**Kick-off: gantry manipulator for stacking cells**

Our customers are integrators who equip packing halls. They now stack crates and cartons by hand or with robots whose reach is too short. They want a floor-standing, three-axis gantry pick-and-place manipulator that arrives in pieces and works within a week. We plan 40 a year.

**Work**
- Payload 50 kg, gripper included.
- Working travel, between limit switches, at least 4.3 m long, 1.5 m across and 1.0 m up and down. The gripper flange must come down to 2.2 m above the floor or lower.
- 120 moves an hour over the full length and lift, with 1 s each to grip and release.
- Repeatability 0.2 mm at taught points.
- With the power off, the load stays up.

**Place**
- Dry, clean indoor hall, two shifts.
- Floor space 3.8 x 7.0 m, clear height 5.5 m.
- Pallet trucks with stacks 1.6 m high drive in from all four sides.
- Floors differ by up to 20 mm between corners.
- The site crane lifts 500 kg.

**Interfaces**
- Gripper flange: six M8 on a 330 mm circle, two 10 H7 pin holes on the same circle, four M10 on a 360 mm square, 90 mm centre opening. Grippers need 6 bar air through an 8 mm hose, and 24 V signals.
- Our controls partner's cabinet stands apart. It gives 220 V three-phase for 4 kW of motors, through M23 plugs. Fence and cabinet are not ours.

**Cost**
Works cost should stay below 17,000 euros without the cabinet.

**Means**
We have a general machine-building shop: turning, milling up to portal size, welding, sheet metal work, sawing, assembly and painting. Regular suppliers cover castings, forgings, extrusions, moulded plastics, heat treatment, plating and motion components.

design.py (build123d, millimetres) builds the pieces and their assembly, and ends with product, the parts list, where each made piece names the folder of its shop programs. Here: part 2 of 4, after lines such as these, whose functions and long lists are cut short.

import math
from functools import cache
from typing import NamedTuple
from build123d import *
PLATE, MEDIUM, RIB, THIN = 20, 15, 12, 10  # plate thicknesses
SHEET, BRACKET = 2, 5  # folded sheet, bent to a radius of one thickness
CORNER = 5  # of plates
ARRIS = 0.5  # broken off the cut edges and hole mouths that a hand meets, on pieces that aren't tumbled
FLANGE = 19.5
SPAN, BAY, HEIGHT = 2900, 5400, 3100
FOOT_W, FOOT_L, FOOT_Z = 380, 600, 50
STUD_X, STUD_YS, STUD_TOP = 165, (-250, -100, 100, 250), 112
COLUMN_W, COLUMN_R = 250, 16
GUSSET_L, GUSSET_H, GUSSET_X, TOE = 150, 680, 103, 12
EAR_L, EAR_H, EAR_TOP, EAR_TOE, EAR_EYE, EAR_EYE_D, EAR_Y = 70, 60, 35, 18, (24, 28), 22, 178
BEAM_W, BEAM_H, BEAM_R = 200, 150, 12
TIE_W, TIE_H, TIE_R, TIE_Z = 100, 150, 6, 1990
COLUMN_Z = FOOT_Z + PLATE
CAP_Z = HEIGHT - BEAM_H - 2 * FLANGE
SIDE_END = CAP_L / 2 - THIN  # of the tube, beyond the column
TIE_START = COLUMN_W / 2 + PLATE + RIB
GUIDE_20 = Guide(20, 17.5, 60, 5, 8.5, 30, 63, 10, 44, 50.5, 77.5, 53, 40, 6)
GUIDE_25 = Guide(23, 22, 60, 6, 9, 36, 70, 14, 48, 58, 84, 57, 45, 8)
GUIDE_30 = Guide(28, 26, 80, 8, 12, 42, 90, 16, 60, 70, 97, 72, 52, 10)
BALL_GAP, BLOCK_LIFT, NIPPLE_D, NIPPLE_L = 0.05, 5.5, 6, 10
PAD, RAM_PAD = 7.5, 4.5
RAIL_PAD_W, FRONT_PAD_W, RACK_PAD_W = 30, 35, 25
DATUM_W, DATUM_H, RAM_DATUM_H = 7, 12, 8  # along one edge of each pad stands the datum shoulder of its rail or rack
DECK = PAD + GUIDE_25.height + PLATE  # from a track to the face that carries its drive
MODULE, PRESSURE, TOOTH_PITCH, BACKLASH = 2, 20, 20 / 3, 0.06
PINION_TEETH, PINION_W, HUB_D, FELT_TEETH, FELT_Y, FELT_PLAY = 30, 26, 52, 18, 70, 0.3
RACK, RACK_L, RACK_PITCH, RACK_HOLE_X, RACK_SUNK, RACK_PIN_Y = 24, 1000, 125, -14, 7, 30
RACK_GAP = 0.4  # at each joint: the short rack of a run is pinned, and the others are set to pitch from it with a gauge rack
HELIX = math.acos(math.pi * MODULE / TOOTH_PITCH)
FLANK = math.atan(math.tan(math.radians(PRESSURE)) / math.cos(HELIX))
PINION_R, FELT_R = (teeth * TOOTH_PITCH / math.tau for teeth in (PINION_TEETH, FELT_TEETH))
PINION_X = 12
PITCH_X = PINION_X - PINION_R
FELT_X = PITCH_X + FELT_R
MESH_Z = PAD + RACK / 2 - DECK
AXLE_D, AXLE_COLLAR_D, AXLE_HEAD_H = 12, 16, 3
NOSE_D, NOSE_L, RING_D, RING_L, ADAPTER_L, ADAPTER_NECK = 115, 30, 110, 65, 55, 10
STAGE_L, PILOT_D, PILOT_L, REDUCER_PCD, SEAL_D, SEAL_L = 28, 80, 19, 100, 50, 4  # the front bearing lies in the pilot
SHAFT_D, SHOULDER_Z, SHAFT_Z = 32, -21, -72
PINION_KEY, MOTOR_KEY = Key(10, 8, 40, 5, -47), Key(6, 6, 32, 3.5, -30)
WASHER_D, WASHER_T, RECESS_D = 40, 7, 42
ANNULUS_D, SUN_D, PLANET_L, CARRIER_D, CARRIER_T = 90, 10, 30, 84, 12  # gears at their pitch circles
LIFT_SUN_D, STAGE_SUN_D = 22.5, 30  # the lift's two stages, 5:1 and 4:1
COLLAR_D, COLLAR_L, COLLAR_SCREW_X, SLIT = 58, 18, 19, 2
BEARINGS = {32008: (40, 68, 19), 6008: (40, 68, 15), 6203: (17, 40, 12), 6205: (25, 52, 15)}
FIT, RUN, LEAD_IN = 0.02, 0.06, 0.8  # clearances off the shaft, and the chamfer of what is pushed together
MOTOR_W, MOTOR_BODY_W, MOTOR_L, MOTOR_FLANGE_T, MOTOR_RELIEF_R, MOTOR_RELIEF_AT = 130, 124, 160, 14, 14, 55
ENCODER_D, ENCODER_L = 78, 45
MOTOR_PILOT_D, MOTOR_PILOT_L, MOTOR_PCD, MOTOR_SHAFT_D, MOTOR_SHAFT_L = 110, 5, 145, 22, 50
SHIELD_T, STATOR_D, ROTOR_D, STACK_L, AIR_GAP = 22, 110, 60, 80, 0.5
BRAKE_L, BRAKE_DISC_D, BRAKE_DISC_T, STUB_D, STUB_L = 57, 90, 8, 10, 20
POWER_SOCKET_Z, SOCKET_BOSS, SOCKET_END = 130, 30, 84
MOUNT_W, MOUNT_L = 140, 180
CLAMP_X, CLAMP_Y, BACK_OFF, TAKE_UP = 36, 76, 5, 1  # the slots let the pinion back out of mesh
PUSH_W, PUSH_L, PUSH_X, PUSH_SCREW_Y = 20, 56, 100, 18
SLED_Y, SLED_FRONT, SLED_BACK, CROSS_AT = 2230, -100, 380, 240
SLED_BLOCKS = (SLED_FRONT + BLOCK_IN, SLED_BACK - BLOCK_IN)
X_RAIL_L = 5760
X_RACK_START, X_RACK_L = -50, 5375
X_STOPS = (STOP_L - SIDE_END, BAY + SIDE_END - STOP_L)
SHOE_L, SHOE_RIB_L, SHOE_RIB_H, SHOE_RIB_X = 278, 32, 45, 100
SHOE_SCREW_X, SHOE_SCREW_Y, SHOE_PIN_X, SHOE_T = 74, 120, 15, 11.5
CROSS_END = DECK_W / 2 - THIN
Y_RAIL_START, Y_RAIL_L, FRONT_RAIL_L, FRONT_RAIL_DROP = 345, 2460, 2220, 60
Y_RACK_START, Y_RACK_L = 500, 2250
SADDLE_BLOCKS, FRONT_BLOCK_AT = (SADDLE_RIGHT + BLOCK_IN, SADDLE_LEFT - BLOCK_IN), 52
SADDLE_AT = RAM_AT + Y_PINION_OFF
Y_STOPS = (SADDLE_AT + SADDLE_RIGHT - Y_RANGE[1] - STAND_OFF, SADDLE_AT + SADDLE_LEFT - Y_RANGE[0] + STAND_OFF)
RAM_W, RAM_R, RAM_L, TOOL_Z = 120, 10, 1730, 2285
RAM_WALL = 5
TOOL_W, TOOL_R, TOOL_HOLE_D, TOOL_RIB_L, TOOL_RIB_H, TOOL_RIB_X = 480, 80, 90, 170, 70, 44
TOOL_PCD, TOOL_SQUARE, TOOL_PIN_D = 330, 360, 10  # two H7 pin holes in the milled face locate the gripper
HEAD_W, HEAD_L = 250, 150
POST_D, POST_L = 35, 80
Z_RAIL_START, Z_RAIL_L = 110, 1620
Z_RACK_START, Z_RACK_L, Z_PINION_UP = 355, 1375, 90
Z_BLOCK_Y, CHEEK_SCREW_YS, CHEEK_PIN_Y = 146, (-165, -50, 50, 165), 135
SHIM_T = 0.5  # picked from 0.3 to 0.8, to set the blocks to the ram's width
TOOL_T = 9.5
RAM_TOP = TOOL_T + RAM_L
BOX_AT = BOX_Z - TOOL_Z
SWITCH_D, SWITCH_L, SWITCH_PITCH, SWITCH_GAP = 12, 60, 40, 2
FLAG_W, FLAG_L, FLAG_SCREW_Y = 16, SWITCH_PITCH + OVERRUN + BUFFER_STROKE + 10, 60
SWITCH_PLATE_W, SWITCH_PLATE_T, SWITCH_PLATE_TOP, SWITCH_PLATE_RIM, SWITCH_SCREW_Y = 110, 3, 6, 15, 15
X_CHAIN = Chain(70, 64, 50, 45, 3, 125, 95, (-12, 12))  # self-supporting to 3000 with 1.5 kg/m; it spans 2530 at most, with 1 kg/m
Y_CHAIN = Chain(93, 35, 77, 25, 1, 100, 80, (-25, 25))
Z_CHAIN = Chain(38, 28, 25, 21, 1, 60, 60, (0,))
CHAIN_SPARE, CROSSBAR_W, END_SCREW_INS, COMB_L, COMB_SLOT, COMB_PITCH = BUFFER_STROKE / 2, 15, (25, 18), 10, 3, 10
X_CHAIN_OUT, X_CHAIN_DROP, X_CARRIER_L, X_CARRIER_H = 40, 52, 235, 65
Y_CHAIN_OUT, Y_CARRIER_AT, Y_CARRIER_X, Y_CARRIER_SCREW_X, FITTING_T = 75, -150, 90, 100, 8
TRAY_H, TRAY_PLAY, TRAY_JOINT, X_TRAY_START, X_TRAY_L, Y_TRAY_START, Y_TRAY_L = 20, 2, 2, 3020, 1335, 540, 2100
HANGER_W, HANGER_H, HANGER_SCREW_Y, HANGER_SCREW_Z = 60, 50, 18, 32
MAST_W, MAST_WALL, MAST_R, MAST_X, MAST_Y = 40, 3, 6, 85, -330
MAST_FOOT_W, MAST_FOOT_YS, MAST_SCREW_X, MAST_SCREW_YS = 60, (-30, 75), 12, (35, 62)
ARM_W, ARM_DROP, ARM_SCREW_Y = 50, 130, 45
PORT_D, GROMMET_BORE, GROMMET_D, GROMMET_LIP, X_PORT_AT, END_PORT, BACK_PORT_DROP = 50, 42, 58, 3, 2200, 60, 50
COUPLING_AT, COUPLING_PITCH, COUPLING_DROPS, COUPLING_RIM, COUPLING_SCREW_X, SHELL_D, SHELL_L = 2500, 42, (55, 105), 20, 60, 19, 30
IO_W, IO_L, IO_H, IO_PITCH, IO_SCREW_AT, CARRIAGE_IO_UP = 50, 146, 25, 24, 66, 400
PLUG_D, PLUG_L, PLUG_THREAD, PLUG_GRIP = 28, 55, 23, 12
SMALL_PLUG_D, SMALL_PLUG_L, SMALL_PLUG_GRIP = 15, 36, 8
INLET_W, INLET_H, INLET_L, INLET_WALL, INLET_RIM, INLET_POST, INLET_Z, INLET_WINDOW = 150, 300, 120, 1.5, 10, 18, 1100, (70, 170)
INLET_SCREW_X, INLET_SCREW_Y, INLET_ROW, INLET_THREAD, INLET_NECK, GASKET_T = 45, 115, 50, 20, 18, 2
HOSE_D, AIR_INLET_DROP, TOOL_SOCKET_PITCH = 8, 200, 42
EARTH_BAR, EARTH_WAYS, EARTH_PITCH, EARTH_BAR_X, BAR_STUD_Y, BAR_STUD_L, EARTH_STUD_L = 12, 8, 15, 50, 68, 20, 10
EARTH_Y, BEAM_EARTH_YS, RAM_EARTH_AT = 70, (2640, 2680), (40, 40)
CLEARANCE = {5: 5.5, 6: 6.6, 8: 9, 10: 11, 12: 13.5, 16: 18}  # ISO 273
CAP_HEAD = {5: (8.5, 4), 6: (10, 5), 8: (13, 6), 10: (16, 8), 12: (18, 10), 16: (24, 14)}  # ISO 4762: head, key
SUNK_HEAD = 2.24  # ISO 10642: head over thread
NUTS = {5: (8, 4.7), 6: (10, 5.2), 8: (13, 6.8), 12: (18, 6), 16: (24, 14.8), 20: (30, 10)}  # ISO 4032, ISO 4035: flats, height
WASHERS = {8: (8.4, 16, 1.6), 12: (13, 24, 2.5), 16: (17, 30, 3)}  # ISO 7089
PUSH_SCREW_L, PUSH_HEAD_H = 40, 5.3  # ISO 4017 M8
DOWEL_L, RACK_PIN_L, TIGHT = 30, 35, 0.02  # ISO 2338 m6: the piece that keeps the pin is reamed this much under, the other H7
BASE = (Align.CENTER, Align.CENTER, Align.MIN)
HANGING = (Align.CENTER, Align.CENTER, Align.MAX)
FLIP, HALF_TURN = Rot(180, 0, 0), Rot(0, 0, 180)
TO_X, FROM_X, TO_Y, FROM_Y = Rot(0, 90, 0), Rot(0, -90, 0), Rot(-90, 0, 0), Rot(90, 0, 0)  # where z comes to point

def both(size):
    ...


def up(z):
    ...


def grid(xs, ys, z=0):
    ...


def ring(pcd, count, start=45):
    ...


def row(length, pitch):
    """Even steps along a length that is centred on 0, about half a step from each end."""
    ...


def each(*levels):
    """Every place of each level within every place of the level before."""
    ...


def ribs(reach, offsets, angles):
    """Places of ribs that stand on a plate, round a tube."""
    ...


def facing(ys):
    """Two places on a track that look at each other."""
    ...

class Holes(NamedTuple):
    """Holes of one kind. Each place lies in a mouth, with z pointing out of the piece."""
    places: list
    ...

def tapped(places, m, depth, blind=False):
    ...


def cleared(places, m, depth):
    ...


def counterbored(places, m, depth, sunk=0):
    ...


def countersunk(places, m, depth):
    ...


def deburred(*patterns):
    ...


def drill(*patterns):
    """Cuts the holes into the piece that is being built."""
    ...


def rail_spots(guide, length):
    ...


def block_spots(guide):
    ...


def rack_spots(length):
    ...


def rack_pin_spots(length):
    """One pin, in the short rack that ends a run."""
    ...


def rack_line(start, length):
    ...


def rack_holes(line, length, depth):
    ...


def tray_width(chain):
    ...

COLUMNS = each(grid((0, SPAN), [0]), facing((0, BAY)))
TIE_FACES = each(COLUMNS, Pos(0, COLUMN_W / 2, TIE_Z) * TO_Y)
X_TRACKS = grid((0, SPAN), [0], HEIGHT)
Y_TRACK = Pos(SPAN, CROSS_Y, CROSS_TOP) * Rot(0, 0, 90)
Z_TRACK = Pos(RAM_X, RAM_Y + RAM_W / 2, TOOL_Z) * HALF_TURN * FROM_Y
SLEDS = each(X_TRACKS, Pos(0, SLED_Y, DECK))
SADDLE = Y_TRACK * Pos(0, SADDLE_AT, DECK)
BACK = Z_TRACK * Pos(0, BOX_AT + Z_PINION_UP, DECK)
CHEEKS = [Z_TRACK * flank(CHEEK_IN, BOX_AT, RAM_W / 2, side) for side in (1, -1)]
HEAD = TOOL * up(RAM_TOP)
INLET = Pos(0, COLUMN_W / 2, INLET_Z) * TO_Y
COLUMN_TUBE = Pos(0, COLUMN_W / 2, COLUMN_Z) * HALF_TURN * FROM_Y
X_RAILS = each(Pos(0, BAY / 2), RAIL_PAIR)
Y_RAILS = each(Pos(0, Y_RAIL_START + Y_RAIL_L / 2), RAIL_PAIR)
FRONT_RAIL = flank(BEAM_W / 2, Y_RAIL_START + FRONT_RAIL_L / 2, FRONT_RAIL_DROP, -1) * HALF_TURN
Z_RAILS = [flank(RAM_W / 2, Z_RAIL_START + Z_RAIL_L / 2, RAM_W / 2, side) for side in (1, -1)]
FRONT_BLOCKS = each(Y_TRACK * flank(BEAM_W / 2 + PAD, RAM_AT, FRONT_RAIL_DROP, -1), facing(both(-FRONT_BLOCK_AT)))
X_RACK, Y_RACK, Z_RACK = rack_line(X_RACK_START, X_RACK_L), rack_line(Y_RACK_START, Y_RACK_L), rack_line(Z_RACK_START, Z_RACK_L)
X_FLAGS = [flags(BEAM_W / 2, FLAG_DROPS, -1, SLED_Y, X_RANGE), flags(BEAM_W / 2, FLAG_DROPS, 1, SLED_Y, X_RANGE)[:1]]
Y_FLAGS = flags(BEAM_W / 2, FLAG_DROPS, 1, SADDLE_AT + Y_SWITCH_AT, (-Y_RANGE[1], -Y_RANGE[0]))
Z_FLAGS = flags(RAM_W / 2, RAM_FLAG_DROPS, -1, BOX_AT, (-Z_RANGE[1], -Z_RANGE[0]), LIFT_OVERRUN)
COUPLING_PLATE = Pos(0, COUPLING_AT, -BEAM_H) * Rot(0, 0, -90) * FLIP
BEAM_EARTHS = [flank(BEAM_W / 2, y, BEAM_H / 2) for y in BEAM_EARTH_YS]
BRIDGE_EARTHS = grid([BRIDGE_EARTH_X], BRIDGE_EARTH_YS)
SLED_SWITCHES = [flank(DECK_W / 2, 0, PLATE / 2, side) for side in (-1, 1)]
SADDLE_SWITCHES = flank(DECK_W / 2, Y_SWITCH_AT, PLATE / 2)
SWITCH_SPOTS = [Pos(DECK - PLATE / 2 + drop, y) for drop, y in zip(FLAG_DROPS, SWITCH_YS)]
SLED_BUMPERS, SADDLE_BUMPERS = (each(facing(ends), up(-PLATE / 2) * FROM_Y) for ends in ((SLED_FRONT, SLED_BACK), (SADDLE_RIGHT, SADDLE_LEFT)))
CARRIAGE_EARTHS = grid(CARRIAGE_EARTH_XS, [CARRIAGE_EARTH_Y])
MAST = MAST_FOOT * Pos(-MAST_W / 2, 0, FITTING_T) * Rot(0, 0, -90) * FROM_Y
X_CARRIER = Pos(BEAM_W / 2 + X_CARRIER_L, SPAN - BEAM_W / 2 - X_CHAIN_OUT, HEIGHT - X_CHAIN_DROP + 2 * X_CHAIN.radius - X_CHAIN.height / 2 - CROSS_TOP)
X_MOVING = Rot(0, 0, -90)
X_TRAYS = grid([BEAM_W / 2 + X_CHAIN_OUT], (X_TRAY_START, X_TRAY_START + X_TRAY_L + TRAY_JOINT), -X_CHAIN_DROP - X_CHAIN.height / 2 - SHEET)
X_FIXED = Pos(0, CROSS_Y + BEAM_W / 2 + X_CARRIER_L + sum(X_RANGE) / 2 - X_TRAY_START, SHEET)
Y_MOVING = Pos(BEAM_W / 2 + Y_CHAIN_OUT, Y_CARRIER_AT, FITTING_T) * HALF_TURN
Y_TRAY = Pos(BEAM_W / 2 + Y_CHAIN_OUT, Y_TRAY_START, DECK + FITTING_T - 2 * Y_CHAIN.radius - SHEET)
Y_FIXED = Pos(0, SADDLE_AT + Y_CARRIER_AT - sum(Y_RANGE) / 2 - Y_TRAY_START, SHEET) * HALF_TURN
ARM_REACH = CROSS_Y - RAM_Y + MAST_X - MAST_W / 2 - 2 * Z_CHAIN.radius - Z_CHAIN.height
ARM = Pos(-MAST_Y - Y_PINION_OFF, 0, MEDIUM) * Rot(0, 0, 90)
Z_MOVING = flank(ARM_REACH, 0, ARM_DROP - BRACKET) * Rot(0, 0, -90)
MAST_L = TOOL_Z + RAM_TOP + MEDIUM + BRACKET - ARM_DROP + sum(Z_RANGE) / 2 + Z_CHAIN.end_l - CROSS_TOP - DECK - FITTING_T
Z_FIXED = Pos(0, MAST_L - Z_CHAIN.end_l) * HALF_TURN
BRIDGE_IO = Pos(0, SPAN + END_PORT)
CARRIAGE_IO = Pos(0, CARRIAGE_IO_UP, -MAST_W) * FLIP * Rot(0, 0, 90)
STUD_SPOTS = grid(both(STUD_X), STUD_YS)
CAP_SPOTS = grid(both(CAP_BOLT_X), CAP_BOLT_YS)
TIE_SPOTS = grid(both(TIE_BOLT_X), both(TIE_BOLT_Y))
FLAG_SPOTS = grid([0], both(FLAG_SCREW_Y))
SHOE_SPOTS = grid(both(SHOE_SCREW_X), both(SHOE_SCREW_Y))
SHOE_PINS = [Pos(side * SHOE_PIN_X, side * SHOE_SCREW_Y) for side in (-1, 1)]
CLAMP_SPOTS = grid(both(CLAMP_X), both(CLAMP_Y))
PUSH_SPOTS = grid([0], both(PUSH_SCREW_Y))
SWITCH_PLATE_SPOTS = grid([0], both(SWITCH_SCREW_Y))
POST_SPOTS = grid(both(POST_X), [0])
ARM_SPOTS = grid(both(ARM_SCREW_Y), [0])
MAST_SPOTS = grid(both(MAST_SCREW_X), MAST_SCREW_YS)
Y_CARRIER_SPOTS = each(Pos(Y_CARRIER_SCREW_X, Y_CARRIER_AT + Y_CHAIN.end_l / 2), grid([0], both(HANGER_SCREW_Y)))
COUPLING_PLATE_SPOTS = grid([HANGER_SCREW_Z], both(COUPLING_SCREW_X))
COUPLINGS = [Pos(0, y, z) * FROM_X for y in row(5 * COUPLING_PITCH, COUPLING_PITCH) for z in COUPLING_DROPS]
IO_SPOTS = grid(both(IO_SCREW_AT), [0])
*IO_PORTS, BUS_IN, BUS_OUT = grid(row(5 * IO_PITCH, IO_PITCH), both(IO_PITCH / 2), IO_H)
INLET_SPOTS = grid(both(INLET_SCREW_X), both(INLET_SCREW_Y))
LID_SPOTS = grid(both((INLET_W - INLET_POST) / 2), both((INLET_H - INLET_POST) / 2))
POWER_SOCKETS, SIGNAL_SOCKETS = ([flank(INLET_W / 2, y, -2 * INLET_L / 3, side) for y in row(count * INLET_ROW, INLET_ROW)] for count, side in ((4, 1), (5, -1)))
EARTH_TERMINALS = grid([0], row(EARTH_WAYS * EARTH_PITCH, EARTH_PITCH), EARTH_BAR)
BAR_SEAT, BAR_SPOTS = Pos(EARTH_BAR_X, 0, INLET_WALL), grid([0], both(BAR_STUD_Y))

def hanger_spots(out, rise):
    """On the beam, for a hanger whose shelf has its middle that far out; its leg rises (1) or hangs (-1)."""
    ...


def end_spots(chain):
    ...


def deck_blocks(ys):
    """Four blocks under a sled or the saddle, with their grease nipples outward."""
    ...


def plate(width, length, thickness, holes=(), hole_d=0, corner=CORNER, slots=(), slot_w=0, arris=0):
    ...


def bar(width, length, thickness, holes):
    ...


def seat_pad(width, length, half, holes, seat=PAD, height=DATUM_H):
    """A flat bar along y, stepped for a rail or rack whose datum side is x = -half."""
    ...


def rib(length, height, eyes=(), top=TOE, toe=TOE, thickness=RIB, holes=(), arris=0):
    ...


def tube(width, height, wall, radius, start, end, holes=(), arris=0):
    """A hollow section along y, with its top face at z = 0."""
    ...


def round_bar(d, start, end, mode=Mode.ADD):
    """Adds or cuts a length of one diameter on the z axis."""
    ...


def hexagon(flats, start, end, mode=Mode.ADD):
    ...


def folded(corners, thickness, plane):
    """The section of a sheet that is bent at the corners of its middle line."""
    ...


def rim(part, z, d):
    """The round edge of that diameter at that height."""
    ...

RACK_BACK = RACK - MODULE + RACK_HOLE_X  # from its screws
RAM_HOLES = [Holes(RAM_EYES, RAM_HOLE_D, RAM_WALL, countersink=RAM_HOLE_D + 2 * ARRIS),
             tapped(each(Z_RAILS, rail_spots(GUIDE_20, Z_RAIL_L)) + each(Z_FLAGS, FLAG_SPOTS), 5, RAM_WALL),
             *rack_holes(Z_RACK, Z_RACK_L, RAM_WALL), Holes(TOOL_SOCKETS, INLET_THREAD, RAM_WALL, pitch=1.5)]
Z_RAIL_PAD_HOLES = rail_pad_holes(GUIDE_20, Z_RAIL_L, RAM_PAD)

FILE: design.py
Z_RACK_PAD_HOLES = rack_holes(up(PAD), Z_RACK_L, PAD)
TOOL_PLATE_HOLES = [countersunk(each(POST_SPOTS, FLIP), 8, TOOL_T),
                    *deburred(tapped(each(ring(TOOL_PCD, 6, 0), FLIP), 8, TOOL_T),
                              tapped(each(grid(both(TOOL_SQUARE / 2), both(TOOL_SQUARE / 2)), FLIP), 10, TOOL_T),
                              Holes(each(ring(TOOL_PCD, 2, 90), FLIP), TOOL_PIN_D, TOOL_T, ream=True))]
RAM_HEAD_HOLES = [tapped(each(up(MEDIUM), POST_SPOTS), 8, MEDIUM), tapped([*each(ARM, ARM_SPOTS), Pos(*RAM_EARTH_AT, MEDIUM)], 6, MEDIUM)]
BUFFER_POST_HOLES = [tapped([up(POST_L), FLIP], 8, 18, blind=True)]


def make_ram():
    return tube(RAM_W, RAM_W, RAM_WALL, RAM_R, TOOL_T, RAM_TOP, RAM_HOLES)


def make_z_rail_pad():
    return seat_pad(RAIL_PAD_W, Z_RAIL_L, GUIDE_20.rail_w / 2, Z_RAIL_PAD_HOLES, RAM_PAD, RAM_DATUM_H)


def make_z_rack_pad():
    return seat_pad(RACK_PAD_W, Z_RACK_L, RACK_BACK, Z_RACK_PAD_HOLES)


def make_tool_plate():
    return plate(TOOL_W, TOOL_W, TOOL_T, TOOL_PLATE_HOLES, TOOL_HOLE_D, TOOL_R, arris=ARRIS)


def make_tool_rib():
    return rib(TOOL_RIB_L, TOOL_RIB_H, toe=CORNER)


def make_ram_head():
    return plate(HEAD_W, HEAD_L, MEDIUM, RAM_HEAD_HOLES, PORT_D)


def make_buffer_post():
    with BuildPart() as part:
        round_bar(POST_D, 0, POST_L)
        chamfer(part.edges().filter_by(GeomType.CIRCLE), LEAD_IN)
        drill(*BUFFER_POST_HOLES)
    return part.part


# ---------------------------------------------------------------- drive mounts
REDUCER_SCREW_HOLES = counterbored(each(Pos(PINION_X, 0), ring(REDUCER_PCD, 4), FLIP), 8, PLATE)
REDUCER_PLATE_HOLES = [REDUCER_SCREW_HOLES, tapped([Pos(FELT_X, FELT_Y, PLATE)], 8, PLATE)]
PUSH_NUT_SEAT = Pos(PUSH_W / 2, 0, PLATE / 2) * TO_X
PUSH_BLOCK_HOLES = [cleared(each(up(PLATE), PUSH_SPOTS), 6, PLATE), tapped([PUSH_NUT_SEAT], 8, PUSH_W)]
PINION_WASHER_HOLES = [countersunk([up(WASHER_T)], 8, WASHER_T)]


def make_reducer_plate():
    """The bore is H7, for the pilot of a size 115 reducer."""
    with BuildPart() as part:
        with BuildSketch():
            with Locations((PINION_X, 0)):
                RectangleRounded(MOUNT_W, MOUNT_L, CORNER)
                Circle(PILOT_D / 2, mode=Mode.SUBTRACT)
            with Locations(*each(CLAMP_SPOTS, Pos((TAKE_UP - BACK_OFF) / 2, 0))):
                SlotCenterToCenter(BACK_OFF + TAKE_UP, CLEARANCE[8], mode=Mode.SUBTRACT)
        extrude(amount=PLATE)
        chamfer(rim(part, PLATE, PILOT_D), LEAD_IN)
        drill(*REDUCER_PLATE_HOLES)
    return part.part


def make_push_block():
    return bar(PUSH_W, PUSH_L, PLATE, PUSH_BLOCK_HOLES)


def make_pinion_washer():
    with BuildPart() as part:
        round_bar(WASHER_D, 0, WASHER_T)
        chamfer(rim(part, WASHER_T, WASHER_D), LEAD_IN)
        drill(*PINION_WASHER_HOLES)
    return part.part


# ---------------------------------------------------------------- switch and cable fittings
FLAG_HOLES = [countersunk(each(up(THIN), FLAG_SPOTS), 5, THIN)]
X_TRAY_HOLES = [cleared(each(X_FIXED, end_spots(X_CHAIN)), 5, SHEET)]
Y_TRAY_HOLES = [cleared(each(Y_FIXED, end_spots(Y_CHAIN)), 5, SHEET)]


def tray_fold(chain):
    half = (tray_width(chain) - SHEET) / 2
    return [(-half, TRAY_H), (-half, SHEET / 2), (half, SHEET / 2), (half, TRAY_H)]


def hanger_fold(out, height, beyond):
    return [(BRACKET / 2 - out, height), (BRACKET / 2 - out, -BRACKET / 2), (beyond, -BRACKET / 2)]


def hanger_holes(out, rise):
    return [cleared(each(hanger_spots(out, rise), up(BRACKET)), 6, BRACKET)]


X_HANGER_FOLD, X_HANGER_HOLES = hanger_fold(X_CHAIN_OUT, -HANGER_H, X_CHAIN.inner_w / 2), hanger_holes(X_CHAIN_OUT, -1)
Y_HANGER_FOLD, Y_HANGER_HOLES = hanger_fold(Y_CHAIN_OUT, HANGER_H, Y_CHAIN.inner_w / 2), hanger_holes(Y_CHAIN_OUT, 1)
X_CARRIER_FOLD = hanger_fold(X_CARRIER_L, -X_CARRIER_H, 0)
X_CARRIER_HOLES = [*hanger_holes(X_CARRIER_L, -1), tapped(each(X_MOVING, end_spots(X_CHAIN)), 5, BRACKET)]
Y_CARRIER_HOLES = [cleared(each(up(FITTING_T), Y_CARRIER_SPOTS), 6, FITTING_T), tapped(each(Y_MOVING, end_spots(Y_CHAIN)), 5, FITTING_T)]
ARM_FOLD = [(-RAM_W / 2, BRACKET / 2), (ARM_REACH - BRACKET / 2, BRACKET / 2), (ARM_REACH - BRACKET / 2, BRACKET - ARM_DROP)]
CABLE_ARM_HOLES = [cleared(each(up(BRACKET), ARM_SPOTS), 6, BRACKET), tapped(each(Z_MOVING, end_spots(Z_CHAIN)), 5, BRACKET)]
MAST_HOLES = [tapped(each(Z_FIXED, end_spots(Z_CHAIN)) + each(CARRIAGE_IO, IO_SPOTS), 5, MAST_WALL)]
MAST_FOOT_HOLES = [cleared(each(up(FITTING_T), MAST_SPOTS), 6, FITTING_T)]
COUPLING_FOLD = [(BRACKET / 2, COUPLING_DROPS[1] + COUPLING_RIM), (BRACKET / 2, BRACKET / 2), (HANGER_H, BRACKET / 2)]
COUPLING_YS = both(2 * COUPLING_PITCH + COUPLING_RIM)
COUPLING_PLATE_HOLES = [cleared(each(up(BRACKET), COUPLING_PLATE_SPOTS), 6, BRACKET), Holes(COUPLINGS, INLET_THREAD + 0.5, BRACKET)]


def make_flag():
    return bar(FLAG_W, FLAG_L, THIN, FLAG_HOLES)


def make_switch_plate():
    with BuildPart() as part:
        with BuildSketch():
            with Locations((-SWITCH_PLATE_TOP, 0)):
                RectangleRounded(SWITCH_PLATE_TOP + SWITCH_SPOTS[-1].position.X + SWITCH_PLATE_RIM, SWITCH_PLATE_W, CORNER, align=(Align.MIN, Align.CENTER))
        extrude(amount=SWITCH_PLATE_T)
        drill(cleared(each(up(SWITCH_PLATE_T), SWITCH_PLATE_SPOTS), 5, SWITCH_PLATE_T),
              Holes(each(up(SWITCH_PLATE_T), SWITCH_SPOTS), SWITCH_D + 0.5, SWITCH_PLATE_T))
    return part.part


def folded_strip(corners, thickness, ys, holes, arris=0):
    with BuildPart() as part:
        extrude(folded(corners, thickness, Plane.XZ.offset(-ys[0])), amount=ys[1] - ys[0], dir=(0, 1, 0))
        if arris:  # of the rims and both ends
            ends, rims = part.faces().filter_by(Plane.XZ), part.faces().group_by(Axis.Z)[-1]
            chamfer((ends + rims).edges(), arris)
        drill(*holes)
    return part.part


def make_x_tray():
    return folded_strip(tray_fold(X_CHAIN), SHEET, (0, X_TRAY_L), X_TRAY_HOLES, ARRIS)


def make_y_tray():
    return folded_strip(tray_fold(Y_CHAIN), SHEET, (0, Y_TRAY_L), Y_TRAY_HOLES, ARRIS)


def make_x_hanger():
    return folded_strip(X_HANGER_FOLD, BRACKET, both(HANGER_W / 2), X_HANGER_HOLES)


def make_y_hanger():
    return folded_strip(Y_HANGER_FOLD, BRACKET, both(HANGER_W / 2), Y_HANGER_HOLES)


def make_x_chain_carrier():
    return folded_strip(X_CARRIER_FOLD, BRACKET, both(HANGER_W / 2), X_CARRIER_HOLES)


def make_cable_arm():
    return folded_strip(ARM_FOLD, BRACKET, both(ARM_W / 2), CABLE_ARM_HOLES)


def make_coupling_plate():
    return folded_strip(COUPLING_FOLD, BRACKET, COUPLING_YS, COUPLING_PLATE_HOLES)


def fitting(xs, ys, holes):
    with BuildPart() as part:
        with BuildSketch():
            with Locations((xs[0], ys[0])):
                RectangleRounded(xs[1] - xs[0], ys[1] - ys[0], CORNER, align=Align.MIN)
        extrude(amount=FITTING_T)
        drill(*holes)
    return part.part


def make_y_chain_carrier():
    return fitting((Y_CARRIER_X, BEAM_W / 2 + Y_CHAIN_OUT + Y_CHAIN.width / 2), (Y_CARRIER_AT, Y_CARRIER_AT + Y_CHAIN.end_l), Y_CARRIER_HOLES)


def make_mast_foot():
    return fitting(both(MAST_FOOT_W / 2), MAST_FOOT_YS, MAST_FOOT_HOLES)


def make_mast():
    return tube(MAST_W, MAST_W, MAST_WALL, MAST_R, 0, MAST_L, MAST_HOLES, ARRIS)


# ---------------------------------------------------------------- bought: guides, racks and pinions
def rail_outline(guide, gap=0):
    """The rail's section, with a waist and the ball tracks on its crown."""
    w, h = guide.rail_w / 2, guide.rail_h
    half = [(w - LEAD_IN, 0), (w, LEAD_IN), (w, 0.25 * h), (0.7 * w, 0.4 * h), (0.7 * w, 0.58 * h), (w, 0.74 * h), (w, 0.87 * h), (0.76 * w, h + gap)]
    return [(x + gap, z) for x, z in half] + [(-x - gap, z) for x, z in reversed(half)]


def rail_holes(guide, length):
    return counterbored(each(up(guide.rail_h), rail_spots(guide, length)), guide.rail_screw, guide.rail_h, guide.sunk)


def make_rail(guide, length):
    with BuildPart() as part:
        with BuildSketch(Plane.XZ):
            Polygon(*rail_outline(guide), align=None)
        extrude(amount=length / 2, both=True)
        drill(rail_holes(guide, length))
    return part.part


def make_block(guide):
    """Steel body with its flange, two end caps with wipers, and a grease nipple."""
    with BuildPart() as part:
        with Locations(up(guide.height)):
            Box(guide.flange_w, guide.body_l, guide.flange_t, align=HANGING)
        with Locations(up(BLOCK_LIFT)):
            Box(guide.body_w, guide.body_l, guide.height - BLOCK_LIFT, align=BASE)
            Box(guide.body_w - 1, guide.length, guide.height - BLOCK_LIFT - 1, align=BASE)
        with Locations(Pos(0, guide.length / 2, guide.height - NIPPLE_D) * TO_Y):
            Cylinder(NIPPLE_D / 2, NIPPLE_L, align=BASE)
        with BuildSketch(Plane.XZ):
            Polygon(*rail_outline(guide, BALL_GAP), align=None)
        extrude(amount=guide.length, both=True, mode=Mode.SUBTRACT)
        drill(block_holes(guide))
    return part.part


def block_holes(guide):
    return tapped(each(up(guide.height), block_spots(guide)), guide.block_screw, guide.flange_t)


def make_rack(length):
    """The pitch line is x = 0; half way up, a tooth gap is centred on y = 0."""
    lean, slope = RACK * math.tan(HELIX), math.tan(FLANK)
    half_gap = [(x, TOOTH_PITCH / 4 + x * slope) for x in (-1.25 * MODULE, 1.25 * MODULE)]
    with BuildPart() as part:
        with Locations((MODULE, RACK_GAP / 2)):
            Box(RACK, length - RACK_GAP, RACK, align=(Align.MAX, Align.MIN, Align.MIN))
        chamfer(part.edges().filter_by(Axis.Y).group_by(Axis.X)[0], 1)
        with BuildSketch():
            with Locations(*grid([0], [k * TOOTH_PITCH - lean / 2 for k in range(-1, round(length / TOOTH_PITCH) + 2)])):
                Polygon(*[(x, -y) for x, y in half_gap], *reversed(half_gap), align=None)
        extrude(amount=math.hypot(RACK, lean), dir=Vector(0, lean, RACK).normalized(), mode=Mode.SUBTRACT)
        line = Pos(RACK_HOLE_X, length / 2, RACK)
        drill(counterbored(each(line, rack_spots(length)), 6, RACK, RACK_SUNK))
        if length < RACK_L:
            drill(Holes(each(line, rack_pin_spots(length)), 6, RACK))
    return part.part


def helical_teeth(teeth, width, backlash):
    """A left-hand involute wheel, centred on z = 0, where a tooth points to -x."""
    pitch_r = teeth * TOOTH_PITCH / math.tau
    base_r, root_r, tip_r = pitch_r * math.cos(FLANK), pitch_r - 1.25 * MODULE, pitch_r + MODULE
    twist = width * math.tan(HELIX) / pitch_r

    def point(tooth, side, r):
        roll = math.acos(min(base_r / r, 1))
        half = (TOOTH_PITCH / 2 - backlash) / (2 * pitch_r) + math.tan(FLANK) - FLANK - math.tan(roll) + roll
        angle = math.pi + twist / 2 + math.tau * tooth / teeth + side * half
        return r * math.cos(angle), r * math.sin(angle)

    with BuildSketch(Plane.XY.offset(-width / 2)) as section:
        with BuildLine():
            for k in range(teeth):
                for side in (-1, 1):
                    Spline(*[point(k, side, base_r + (tip_r - base_r) * (i / 4) ** 2) for i in range(5)])
                Line(point(k, -1, tip_r), point(k, 1, tip_r))
                Polyline(point(k, 1, base_r), point(k, 1, root_r), point(k + 1, -1, root_r), point(k + 1, -1, base_r))
        make_face()
    return Solid.extrude_linear_with_rotation(section.sketch.face(), (0, 0, -width / 2), (0, 0, width), -math.degrees(twist))


TEETH_Z = MESH_Z - PLATE
RECESS_Z = SHAFT_Z - 1


def key_section(key, shaft_d):
    with BuildSketch(Plane.YZ.offset(shaft_d / 2 - key.sunk)) as section:
        with Locations((0, key.z)):
            SlotOverall(key.length, key.width, rotation=90)
    return section.sketch


def hub_keyway(key, shaft_d, start, end):
    """Cuts the way for a key into a bore."""
    with Locations(up(start)):
        Box(shaft_d / 2 + key.height - key.sunk + 0.3, key.width, end - start, align=(Align.MIN, Align.CENTER, Align.MIN), mode=Mode.SUBTRACT)


def make_pinion():
    """The bore is H6, on a k6 shaft."""
    with BuildPart() as part:
        with Locations(up(TEETH_Z)):
            add(helical_teeth(PINION_TEETH, PINION_W, BACKLASH))
        round_bar(HUB_D, TEETH_Z, SHOULDER_Z)
        round_bar(RECESS_D, TEETH_Z - PINION_W, RECESS_Z, Mode.SUBTRACT)
        round_bar(SHAFT_D, RECESS_Z, 0, Mode.SUBTRACT)
        chamfer(rim(part, SHOULDER_Z, SHAFT_D), LEAD_IN)
        hub_keyway(PINION_KEY, SHAFT_D, RECESS_Z, 0)
    return part.part


def make_key(key, shaft_d):
    with BuildPart() as part:
        extrude(key_section(key, shaft_d), amount=key.height)
    return part.part


def make_felt_pinion():
    with BuildPart() as part:
        add(helical_teeth(FELT_TEETH, RACK, FELT_PLAY))
        Hole(AXLE_D / 2)
    return part.part


def make_felt_axle():
    """Screws into the reducer plate, and takes grease through the nipple on its end."""
    low, high = MESH_Z - RACK / 2 - RUN, MESH_Z + RACK / 2 + RUN
    with BuildPart() as part:
        round_bar(AXLE_COLLAR_D, low - AXLE_HEAD_H, low)
        round_bar(AXLE_D - RUN, low, high)
        hexagon(AXLE_COLLAR_D, high, 0)
        round_bar(8, 0, MEDIUM)
        round_bar(NIPPLE_D, MEDIUM, PLATE + NIPPLE_L)
    return part.part


# ---------------------------------------------------------------- bought: reducer and motor
NOSE_HOLES = tapped(each(ring(REDUCER_PCD, 4), FLIP), 8, 18, blind=True)
ADAPTER_HOLES = tapped(each(up(ADAPTER_L), ring(MOTOR_PCD, 4)), 8, 20, blind=True)
COLLAR_TOP = ADAPTER_L - MOTOR_PILOT_L - 2
COLLAR_SCREW = Pos(COLLAR_SCREW_X, THIN, COLLAR_TOP - COLLAR_L / 2) * TO_Y
COLLAR_HOLES = tapped([COLLAR_SCREW * up(-THIN - SLIT / 2)], 6, 24)
PLANET_Z = NOSE_L + 2 + CARRIER_T
STAGE_Z = PLANET_Z + PLANET_L + 4 + CARRIER_T
CARRIER_BEARING_ZS = (SEAL_L - PILOT_L, NOSE_L - BEARINGS[32008][2])
ENCODER_SOCKET_Z = ENCODER_L / 2


def ring_length(stages):
    return RING_L + (stages - 1) * STAGE_L


def make_bearing(number):
    bore, outside, width = BEARINGS[number]
    with BuildPart() as part:
        with BuildSketch(Plane.XZ):
            with Locations(((bore + outside) / 4, width / 2)):
                Rectangle((outside - bore) / 2, width)
                with Locations(*grid([0], both(width / 2))):
                    Rectangle((outside - bore) / 4, 2, mode=Mode.SUBTRACT)
        revolve(axis=Axis.Z)
    return part.part


def make_reducer_nose():
    """A shoulder between the two bearing cups takes the thrust both ways."""
    _, outside, width = BEARINGS[32008]
    with BuildPart() as part:
        round_bar(NOSE_D, 0, NOSE_L)
        round_bar(PILOT_D - FIT, -PILOT_L, 0)
        chamfer(rim(part, -PILOT_L, PILOT_D - FIT) + rim(part, NOSE_L, NOSE_D), LEAD_IN)
        for z in CARRIER_BEARING_ZS:
            round_bar(outside, z, z + width, Mode.SUBTRACT)
        round_bar(outside - 8, *CARRIER_BEARING_ZS, Mode.SUBTRACT)
        Hole(SEAL_D / 2)  # closed by a lip seal
        drill(NOSE_HOLES)
    return part.part


def make_reducer_ring(stages):
    with BuildPart() as part:
        round_bar(RING_D, 0, ring_length(stages))
        Hole(ANNULUS_D / 2)
    return part.part


def make_reducer_adapter():
    with BuildPart() as part:
        with BuildSketch(Plane.XY.offset(ADAPTER_NECK)):
            RectangleRounded(MOTOR_W, MOTOR_W, MOTOR_RELIEF_R)
        extrude(amount=ADAPTER_L - ADAPTER_NECK)
        chamfer(part.edges().group_by(Axis.Z)[0], CORNER)
        round_bar(NOSE_D, 0, ADAPTER_NECK)
        Hole(BEARINGS[6008][1] / 2)
        round_bar(MOTOR_PILOT_D, ADAPTER_L - MOTOR_PILOT_L - 1, ADAPTER_L, Mode.SUBTRACT)
        with Locations(COLLAR_SCREW):
            Cylinder(6, MOTOR_W / 2, align=BASE, mode=Mode.SUBTRACT)  # the way to the collar's screw
        drill(ADAPTER_HOLES)
    return part.part


def planets(sun_d, z):
    """Adds a carrier's disc under z, and its three planets above."""
    round_bar(CARRIER_D, z - CARRIER_T, z)
    with Locations(*each(up(z), ring((ANNULUS_D + sun_d) / 2, 3))):
        Cylinder((ANNULUS_D - sun_d) / 4 - 0.2, PLANET_L, align=BASE)


def make_reducer_carrier(sun_d):
    """The output shaft, with the ring nut that preloads its bearings, its planet carrier and the planets."""
    with BuildPart() as part:
        round_bar(SHAFT_D, SHAFT_Z, SHOULDER_Z)
        chamfer(rim(part, SHAFT_Z, SHAFT_D), LEAD_IN)
        round_bar(BEARINGS[32008][0] - RUN, SHOULDER_Z, PLANET_Z)
        round_bar(SEAL_D - RUN, -PILOT_L, CARRIER_BEARING_ZS[0] - RUN)
        round_bar(SEAL_D - RUN, NOSE_L + RUN, PLANET_Z)
        planets(sun_d, PLANET_Z)
        extrude(key_section(PINION_KEY, SHAFT_D), amount=PINION_KEY.height, mode=Mode.SUBTRACT)
        drill(CARRIER_HOLES)
    return part.part


CARRIER_HOLES = tapped([up(SHAFT_Z) * FLIP], 8, 20, blind=True)


def make_stage_carrier():
    """The lift's first stage: its carrier turns the sun of the second."""
    with BuildPart() as part:
        round_bar(STAGE_SUN_D, PLANET_Z + 1, STAGE_Z)
        planets(LIFT_SUN_D, STAGE_Z)
    return part.part


def make_reducer_sun(stages):
    """The sun shaft, with the slit collar that grips the motor's keyed shaft; z from the adapter's foot."""
    sun_d, z = (SUN_D, PLANET_Z) if stages == 1 else (LIFT_SUN_D, STAGE_Z)
    with BuildPart() as part:
        round_bar(sun_d, z + 1 - NOSE_L - ring_length(stages), 0)
        round_bar(BEARINGS[6008][0] - RUN, 0, COLLAR_TOP)
        round_bar(COLLAR_D, COLLAR_TOP - COLLAR_L, COLLAR_TOP)
        round_bar(MOTOR_SHAFT_D, ADAPTER_L - MOTOR_SHAFT_L - 1, COLLAR_TOP, Mode.SUBTRACT)
        with Locations(HALF_TURN):
            hub_keyway(MOTOR_KEY, MOTOR_SHAFT_D, ADAPTER_L - MOTOR_SHAFT_L - 1, COLLAR_TOP)
        with Locations(up(COLLAR_TOP)):
            Box(COLLAR_D, SLIT, COLLAR_L + THIN, align=(Align.MIN, Align.CENTER, Align.MAX), mode=Mode.SUBTRACT)
        drill(counterbored([COLLAR_SCREW * up(PLATE)], 6, PLATE + THIN, PLATE), COLLAR_HOLES)
    return part.part


def motor_section(z, inset=0):
    """The motor's body, with reliefs at its corners for the flange screws."""
    with BuildSketch(Plane.XY.offset(z)) as section:
        Rectangle(MOTOR_BODY_W - 2 * inset, MOTOR_BODY_W - 2 * inset)
        with Locations(*grid(both(MOTOR_RELIEF_AT), both(MOTOR_RELIEF_AT))):
            Circle(MOTOR_RELIEF_R + inset, mode=Mode.SUBTRACT)
    return section.sketch


def motor_socket(z, root):
    """Adds an M23 socket on a square boss, looking along +y."""
    with Locations(Pos(0, root, z) * TO_Y):
        Box(SOCKET_BOSS, SOCKET_BOSS, SOCKET_END - PLUG_GRIP - 4 - root, align=BASE)
        Cylinder(PLUG_THREAD / 2, SOCKET_END - root, align=BASE)

def make_motor_housing():
    """Flange shield, stator shell and rear shield."""
    with BuildPart() as part:
        with BuildSketch():
            RectangleRounded(MOTOR_W, MOTOR_W, MOTOR_RELIEF_R)
        extrude(amount=MOTOR_FLANGE_T)
        extrude(motor_section(0, inset=1), amount=MOTOR_L)
        extrude(motor_section(0), amount=SHIELD_T + THIN)
        extrude(motor_section(MOTOR_L), amount=-2 * SHIELD_T - THIN)
        round_bar(MOTOR_PILOT_D - FIT, -MOTOR_PILOT_L, 0)
        chamfer(rim(part, -MOTOR_PILOT_L, MOTOR_PILOT_D - FIT), LEAD_IN)
        motor_socket(POWER_SOCKET_Z, STATOR_D / 2)
        round_bar(STATOR_D, SHIELD_T, MOTOR_L - SHIELD_T, Mode.SUBTRACT)
        round_bar(BEARINGS[6205][1], 0, SHIELD_T, Mode.SUBTRACT)
        round_bar(BEARINGS[6203][1], SHIELD_T, MOTOR_L - SHIELD_T + BEARINGS[6203][2], Mode.SUBTRACT)
        Hole(BEARINGS[6205][0] / 2)
        drill(cleared(each(up(MOTOR_FLANGE_T), ring(MOTOR_PCD, 4)), 8, MOTOR_FLANGE_T))
    return part.part


def make_motor_stator():
    """The lamination stack with its end windings, centred on z = 0."""
    with BuildPart() as part:
        Cylinder(STATOR_D / 2, STACK_L)
        Cylinder(STATOR_D / 2 - 6, STACK_L + 28)
        Hole(ROTOR_D / 2 + AIR_GAP)
    return part.part


def make_motor_rotor(brake):
    end = MOTOR_L + brake * BRAKE_L
    with BuildPart() as part:
        round_bar(MOTOR_SHAFT_D, -MOTOR_SHAFT_L, 0)
        chamfer(rim(part, -MOTOR_SHAFT_L, MOTOR_SHAFT_D), LEAD_IN)
        round_bar(BEARINGS[6205][0] - RUN, -MOTOR_PILOT_L, SHIELD_T)
        round_bar(BEARINGS[6205][0] + 3, BEARINGS[6205][2] + RUN, MOTOR_L - SHIELD_T - RUN)
        round_bar(ROTOR_D, (MOTOR_L - STACK_L) / 2, (MOTOR_L + STACK_L) / 2)
        round_bar(BEARINGS[6203][0] - RUN, SHIELD_T, end)
        round_bar(STUB_D - RUN, end, end + STUB_L)
        extrude(key_section(MOTOR_KEY, MOTOR_SHAFT_D), amount=MOTOR_KEY.height, mode=Mode.SUBTRACT)
        if brake:
            round_bar(BRAKE_DISC_D, MOTOR_L + AIR_GAP, MOTOR_L + AIR_GAP + BRAKE_DISC_T)
    return part.part


def make_motor_brake():
    with BuildPart() as part:
        extrude(motor_section(0, inset=1), amount=BRAKE_L)
        round_bar(BRAKE_DISC_D + 4, 0, BRAKE_DISC_T + 2 * AIR_GAP, Mode.SUBTRACT)
        Hole(BEARINGS[6205][0] / 2)
    return part.part


def make_encoder():
    with BuildPart() as part:
        round_bar(ENCODER_D, 0, ENCODER_L)
        fillet(rim(part, ENCODER_L, ENCODER_D), CORNER)
        motor_socket(ENCODER_SOCKET_Z, ENCODER_D / 4)
        round_bar(STUB_D, 0, STUB_L + 2, Mode.SUBTRACT)
    return part.part


# ---------------------------------------------------------------- bought: buffers and electrics
IO_HOLES = Holes([*IO_PORTS, BUS_IN, BUS_OUT], SWITCH_D, SMALL_PLUG_GRIP + 2, pitch=1)
LID_HOLES = tapped(each(up(INLET_L), LID_SPOTS), 5, 11, blind=True)
LID_STUD = Pos(0, EARTH_Y) * FLIP
INLET_MOUTH = (INLET_W - 2 * INLET_RIM, INLET_H - 2 * INLET_RIM)


def make_buffer(buffer):
    with BuildPart() as part:
        round_bar(buffer.d, 0, buffer.length)
        fillet(rim(part, buffer.length, buffer.d), CORNER)
        round_bar(buffer.stud, -buffer.stud_l, 0)
    return part.part


def make_switch():
    """Its sensing face is z = 0."""
    with BuildPart() as part:
        round_bar(SWITCH_D, 0, SWITCH_L)
    return part.part


def make_io_box():
    with BuildPart() as part:
        with BuildSketch():
            RectangleRounded(IO_L, IO_W, CORNER)
        extrude(amount=IO_H)
        drill(IO_HOLES, counterbored(each(up(IO_H), IO_SPOTS), 5, IO_H, IO_H - THIN))
    return part.part


def make_plug():
    """M23 cable plug; z = 0 is the socket's end."""
    with BuildPart() as part:
        round_bar(PLUG_D, -PLUG_GRIP, PLUG_GRIP)
        round_bar(PLUG_THREAD, PLUG_GRIP, PLUG_L - PLUG_GRIP)
        chamfer(rim(part, PLUG_L - PLUG_GRIP, PLUG_THREAD), 4)
        round_bar(PLUG_THREAD, -PLUG_GRIP, 0, Mode.SUBTRACT)
    return part.part


def make_small_plug(length=SMALL_PLUG_L):
    """M12 cable plug or blanking cap, IEC 61076-2-101."""
    with BuildPart() as part:
        round_bar(SMALL_PLUG_D, 0, length)
        chamfer(rim(part, length, SMALL_PLUG_D), 3)
        round_bar(SWITCH_D, -SMALL_PLUG_GRIP, 0)
    return part.part


def make_panel_socket(shell=False):
    """An M23 socket on an M20 x 1.5 neck; outside a box, a shell behind it seals and grips the cable."""
    with BuildPart() as part:
        round_bar(INLET_THREAD, -INLET_NECK, 0)
        if shell:
            round_bar(SHELL_D, -INLET_NECK - SHELL_L, 0)
        hexagon(PLUG_THREAD + 2, 0, CORNER)
        round_bar(PLUG_THREAD, 0, PLATE)
        round_bar(PLUG_THREAD - 4, CORNER, PLATE, Mode.SUBTRACT)
    return part.part


def make_air_coupling():
    """A bulkhead union on an M20 x 1.5 neck; a hose pushes into each end."""
    with BuildPart() as part:
        round_bar(INLET_THREAD, -INLET_NECK, 0)
        hexagon(PLUG_THREAD + 2, 0, CORNER)
        round_bar(SMALL_PLUG_D, 0, PLATE)
        Hole(HOSE_D / 2)
    return part.part


def make_grommet(wall):
    with BuildPart() as part:
        round_bar(GROMMET_D, 0, GROMMET_LIP)
        round_bar(PORT_D, -wall, 0)
        round_bar(PORT_D + GROMMET_LIP, -wall - GROMMET_LIP, -wall)
        Hole(GROMMET_BORE / 2)
    return part.part


def chain_floor(chain):
    return (chain.height - chain.inner_h) / 2


def make_chain_end(chain):
    """A chain's end link: two cheeks, a crossbar over the shelves, and a comb to which each line is tied."""
    floor, behind = chain_floor(chain), (Align.CENTER, Align.MAX, Align.MIN)
    with BuildPart() as part:
        Box(chain.width, chain.end_l, chain.height, align=behind)
        fillet(part.edges().filter_by(Axis.X).group_by(Axis.Z)[-1].sort_by(Axis.Y)[0], chain.height / 2)
        with Locations(up(floor)):
            Box(chain.inner_w, chain.end_l, chain.inner_h, align=behind, mode=Mode.SUBTRACT)
            with Locations((0, -CROSSBAR_W)):
                Box(chain.inner_w, chain.end_l, chain.height, align=behind, mode=Mode.SUBTRACT)
        for k in range(1, chain.tiers):
            with Locations(up(floor + k * chain.inner_h / chain.tiers - SHEET / 2)):
                Box(chain.inner_w, CROSSBAR_W, SHEET, align=behind)
        with Locations(*grid(row(chain.inner_w, COMB_PITCH), [COMB_L - chain.end_l])):
            Box(COMB_SLOT, COMB_L, floor, align=behind, mode=Mode.SUBTRACT)
        drill(countersunk(each(up(floor), end_spots(chain)), 5, floor))
    return part.part


def make_socket_box():
    """A seam-welded box with a sealing rim, four blind posts and two earth studs; the window in its back lies over the column's port."""
    with BuildPart() as part:
        Box(INLET_W, INLET_H, INLET_L, align=BASE)
        with Locations(up(INLET_WALL)):
            Box(INLET_W - 2 * INLET_WALL, INLET_H - 2 * INLET_WALL, INLET_L - 2 * INLET_WALL, align=BASE, mode=Mode.SUBTRACT)
            Box(*INLET_MOUTH, INLET_L, align=BASE, mode=Mode.SUBTRACT)
        with Locations(*LID_HOLES.places):
            Box(INLET_POST, INLET_POST, INLET_POST, align=HANGING)
        with Locations(*each(BAR_SEAT, BAR_SPOTS)):
            Cylinder(5 / 2, BAR_STUD_L, align=BASE)
        Box(*INLET_WINDOW, INLET_WALL, align=BASE, mode=Mode.SUBTRACT)
        drill(LID_HOLES, cleared(each(up(INLET_WALL), INLET_SPOTS), 6, INLET_WALL), Holes(POWER_SOCKETS + SIGNAL_SOCKETS, INLET_THREAD + 0.5, INLET_WALL))
    return part.part


def make_gasket(window, spots, m):
    """Drawn as it is squeezed."""
    with BuildPart() as part:
        Box(INLET_W, INLET_H, GASKET_T, align=BASE)
        Box(*window, GASKET_T, align=BASE, mode=Mode.SUBTRACT)
        drill(cleared(each(up(GASKET_T), spots), m, GASKET_T))
    return part.part


def make_box_lid():
    with BuildPart() as part:
        Box(INLET_W, INLET_H, INLET_WALL, align=BASE)
        with Locations(LID_STUD):
            Cylinder(3, EARTH_STUD_L, align=BASE)
        drill(cleared(each(up(INLET_WALL), LID_SPOTS), 5, INLET_WALL))
    return part.part


def make_earth_bar():
    """One tunnel terminal for each wire, without its screw"""
    return bar(EARTH_BAR, 2 * BAR_STUD_Y + EARTH_BAR, EARTH_BAR, [Holes(EARTH_TERMINALS, 5, THIN), cleared(each(up(EARTH_BAR), BAR_SPOTS), 5, EARTH_BAR)])


# ---------------------------------------------------------------- standard parts
@cache
def make_cap_screw(m, length):
    head, key = CAP_HEAD[m]
    with BuildPart() as part:
        round_bar(head, 0, m)
        round_bar(m, -length, 0)
        hexagon(key, m / 2, m, Mode.SUBTRACT)
    return part.part


def make_push_screw():
    with BuildPart() as part:
        hexagon(NUTS[8][0], 0, PUSH_HEAD_H)
        round_bar(8, -PUSH_SCREW_L, 0)
    return part.part


def make_sunk_screw(m, length):
    head = round(SUNK_HEAD * m, 1)
    with BuildPart() as part:
        Cone(m / 2, head / 2, (head - m) / 2, align=HANGING)
        round_bar(m, -length, 0)
        hexagon(CAP_HEAD[m][1] - 1, -0.44 * m, 0, Mode.SUBTRACT)
    return part.part


def make_nut(m, height=0):
    with BuildPart() as part:
        hexagon(NUTS[m][0], 0, height or NUTS[m][1])
        Hole(m / 2)
    return part.part


def make_washer(bore, outside, thickness):
    with BuildPart() as part:
        round_bar(outside, 0, thickness)
        Hole(bore / 2)
    return part.part


def make_pin(d, start, end):
    with BuildPart() as part:
        round_bar(d, start, end)
        chamfer(part.edges().filter_by(GeomType.CIRCLE), 0.6)
    return part.part


# ---------------------------------------------------------------- where the copies lie
# The four drives come in the order left X, right X, Y, Z.
DECKS = [*SLEDS, SADDLE, BACK]
RACK_RUNS = [*[(track, X_RACK_START, X_RACK_L, SLED_Y) for track in X_TRACKS], (Y_TRACK, Y_RACK_START, Y_RACK_L, SADDLE_AT),
             (Z_TRACK, Z_RACK_START, Z_RACK_L, BOX_AT + Z_PINION_UP)]  # track, start, length, place of the pinion
REDUCERS = each(DECKS, Pos(PINION_X, 0, PLATE))
PINIONS = [place * Rot(0, 0, math.degrees((y - start) / PINION_R)) for place, (_, start, _, y) in zip(REDUCERS, RACK_RUNS)]
# Each adapter is turned so that a straight key reaches its collar screw, and the motor comes off by itself.
ADAPTERS = [place * up(NOSE_L + ring_length(stages)) * Rot(0, 0, turn) for place, stages, turn in zip(REDUCERS, (1, 1, 1, 2), (90, -90, 0, 0))]
MOTORS = [place * up(ADAPTER_L) * Rot(0, 0, turn) for place, turn in zip(ADAPTERS, (-90, 90, -90, 0))]
ENCODERS = [place * up(MOTOR_L + brake) for place, brake in zip(MOTORS, (0, 0, 0, BRAKE_L))]
SHAFTS = each(ADAPTERS, up(ADAPTER_L) * HALF_TURN)  # the key lies opposite the collar's slit
RACK_TOPS = [(track * rack_line(start, length) * up(PAD + RACK), length) for track, start, length, _ in RACK_RUNS]
END_RACKS = [track * Pos(PITCH_X, start + length - length % RACK_L, PAD) for track, start, length, _ in RACK_RUNS]
SEATS = {"X rail": each(X_TRACKS, X_RAILS), "Y rail": each(Y_TRACK, Y_RAILS), "Front rail": each(Y_TRACK, FRONT_RAIL), "Z rail": each(Z_TRACK, Z_RAILS),
         "X rack": each(X_TRACKS, X_RACK), "Y rack": each(Y_TRACK, Y_RACK), "Z rack": each(Z_TRACK, Z_RACK)}
BUMPERS = each(SLEDS, SLED_BUMPERS) + each(SADDLE, SADDLE_BUMPERS)
STOPS = each(X_TRACKS, facing(X_STOPS)) + each(Y_TRACK, facing(Y_STOPS))
SHOES = each(SLEDS, Pos(0, CROSS_AT))
FLAGS = [*each(X_TRACKS[0], X_FLAGS[0]), *each(X_TRACKS[1], X_FLAGS[1]), *each(Y_TRACK, Y_FLAGS), *each(Z_TRACK, Z_FLAGS)]
SWITCH_PLATES = [*[sled * place for sled, place in zip(SLEDS, SLED_SWITCHES)], SADDLE * SADDLE_SWITCHES]
SWITCH_EYES = [plate_at * spot for plate_at, count in zip(SWITCH_PLATES, (3, 1, 3)) for spot in SWITCH_SPOTS[:count]]
X_ENDS = [X_TRACKS[0] * X_TRAYS[0] * X_FIXED, Y_TRACK * X_CARRIER * X_MOVING]
Y_ENDS = [Y_TRACK * Y_TRAY * Y_FIXED, SADDLE * Y_MOVING]
Z_ENDS = [SADDLE * MAST * Z_FIXED, HEAD * ARM * Z_MOVING]
BULKHEAD = each(X_TRACKS[0] * COUPLING_PLATE, COUPLINGS)  # power and encoder of each drive, then fieldbus and air
POWER_COUPLINGS, SIGNAL_COUPLINGS = BULKHEAD[:8:2], [*BULKHEAD[1:8:2], BULKHEAD[8]]
IO_BOXES = [Y_TRACK * BRIDGE_IO, SADDLE * MAST * CARRIAGE_IO]
PUSH_BLOCKS = each(DECKS, Pos(PUSH_X, 0))
BOX = INLET * up(GASKET_T)
LID = BOX * up(INLET_L + GASKET_T)
# One wire a lug, on metal that is left bare: column; in and out on the left beam, the bridge and the carriage; ram; the box's lid.
LUGS = [INLET * Pos(0, EARTH_Y), *each(X_TRACKS[0], BEAM_EARTHS), *each(Y_TRACK, BRIDGE_EARTHS), *each(SADDLE, CARRIAGE_EARTHS),
        HEAD * Pos(*RAM_EARTH_AT, MEDIUM), LID * LID_STUD]

AT = {
    "Floor plate": COLUMNS,
    "Levelling stud": each(COLUMNS, up(STUD_TOP), STUD_SPOTS),
    "Stud jam nut": each(COLUMNS, up(PLATE), STUD_SPOTS),  # preloads each stud in the floor plate
    "Levelling nut": each(COLUMNS, up(FOOT_Z - WASHERS[16][2]), STUD_SPOTS, FLIP),
    "Levelling washer": each(COLUMNS, up(FOOT_Z - WASHERS[16][2]), STUD_SPOTS),
    "Foot washer": each(COLUMNS, up(COLUMN_Z), STUD_SPOTS),
    "Foot nut": each(COLUMNS, up(COLUMN_Z + WASHERS[16][2]), STUD_SPOTS),
    "Foot plate": each(COLUMNS, up(FOOT_Z)),
    "Cable column": each(COLUMNS[0], COLUMN_TUBE),
    "Column": each(COLUMNS[1:], COLUMN_TUBE),
    "Foot gusset": each(COLUMNS, up(COLUMN_Z), ribs(COLUMN_W / 2, both(GUSSET_X), both(90))),
    "Cap plate": each(COLUMNS, up(CAP_Z)),
    "Cap rib": each(COLUMNS, up(CAP_Z) * FLIP, ribs(COLUMN_W / 2, both(GUSSET_X), both(90))),
    "Tie pad": TIE_FACES,
    "Tie": grid((0, SPAN), [TIE_START], TIE_Z + TIE_H / 2),
    "Tie plate": each(TIE_FACES, up(PLATE)),
    "Tie rib": each(TIE_FACES, up(PLATE + RIB), ribs(TIE_H / 2, [0], both(90))),
    "Tie screw": each(TIE_FACES, up(PLATE + RIB), TIE_SPOTS),
    "Left beam": X_TRACKS[:1],
    "Right beam": X_TRACKS[1:],
    "Cross beam": [Y_TRACK],
    "End plate": each(each(X_TRACKS, facing((-SIDE_END, BAY + SIDE_END))) + each(Y_TRACK, facing((-CROSS_END, SPAN + CROSS_END))), up(-BEAM_H / 2) * FROM_Y),
    "Seat plate": each(COLUMNS, up(CAP_Z + FLANGE)),
    "Lifting ear": each(COLUMNS, up(HEIGHT - BEAM_H), ribs(BEAM_W / 2, both(EAR_Y), (0, 180))),
    "Seat washer": each(COLUMNS, up(HEIGHT - BEAM_H), CAP_SPOTS),
    "Seat screw": each(COLUMNS, up(HEIGHT - BEAM_H + WASHERS[16][2]), CAP_SPOTS),
    "Shoe": SHOES,
    "Shoe rib": each(SHOES, up(SHOE_T), ribs(BEAM_W / 2, both(SHOE_RIB_X), both(90))),
    "Shoe washer": each(SHOES, up(SHOE_T), SHOE_SPOTS),
    "Shoe screw": each(SHOES, up(SHOE_T + WASHERS[12][2]), SHOE_SPOTS),
    "Shoe dowel": each(SHOES[0], up(SHOE_T - DOWEL_L), SHOE_PINS),
    **{f"{seat} pad": places for seat, places in SEATS.items()},
    "X rail": each(X_TRACKS, X_RAILS, up(PAD)),
    "Y rail": each(Y_TRACK, Y_RAILS, up(PAD)),
    "Front rail": each(Y_TRACK, FRONT_RAIL, up(PAD)),
    "Z rail": each(Z_TRACK, Z_RAILS, up(RAM_PAD)),
    "X rail screw": each(X_TRACKS, X_RAILS, up(PAD), rail_holes(GUIDE_25, X_RAIL_L).seats),
    "Y rail screw": each(Y_TRACK, Y_RAILS, up(PAD), rail_holes(GUIDE_25, Y_RAIL_L).seats),
    "Front rail screw": each(Y_TRACK, FRONT_RAIL, up(PAD), rail_holes(GUIDE_30, FRONT_RAIL_L).seats),
    "Z rail screw": each(Z_TRACK, Z_RAILS, up(RAM_PAD), rail_holes(GUIDE_20, Z_RAIL_L).seats),
    "X block": each(SLEDS, up(PAD - DECK), deck_blocks(SLED_BLOCKS)),
    "Y block": each(SADDLE, up(PAD - DECK), deck_blocks(SADDLE_BLOCKS)),
    "Front block": FRONT_BLOCKS,
    "Z block": each(CHEEKS, up(-SHIM_T - GUIDE_20.height), facing(both(-Z_BLOCK_Y))),
    "Z shim": each(CHEEKS, grid([0], both(Z_BLOCK_Y), -SHIM_T)),
    "Front shim": each(FRONT_BLOCKS, up(GUIDE_30.height)),
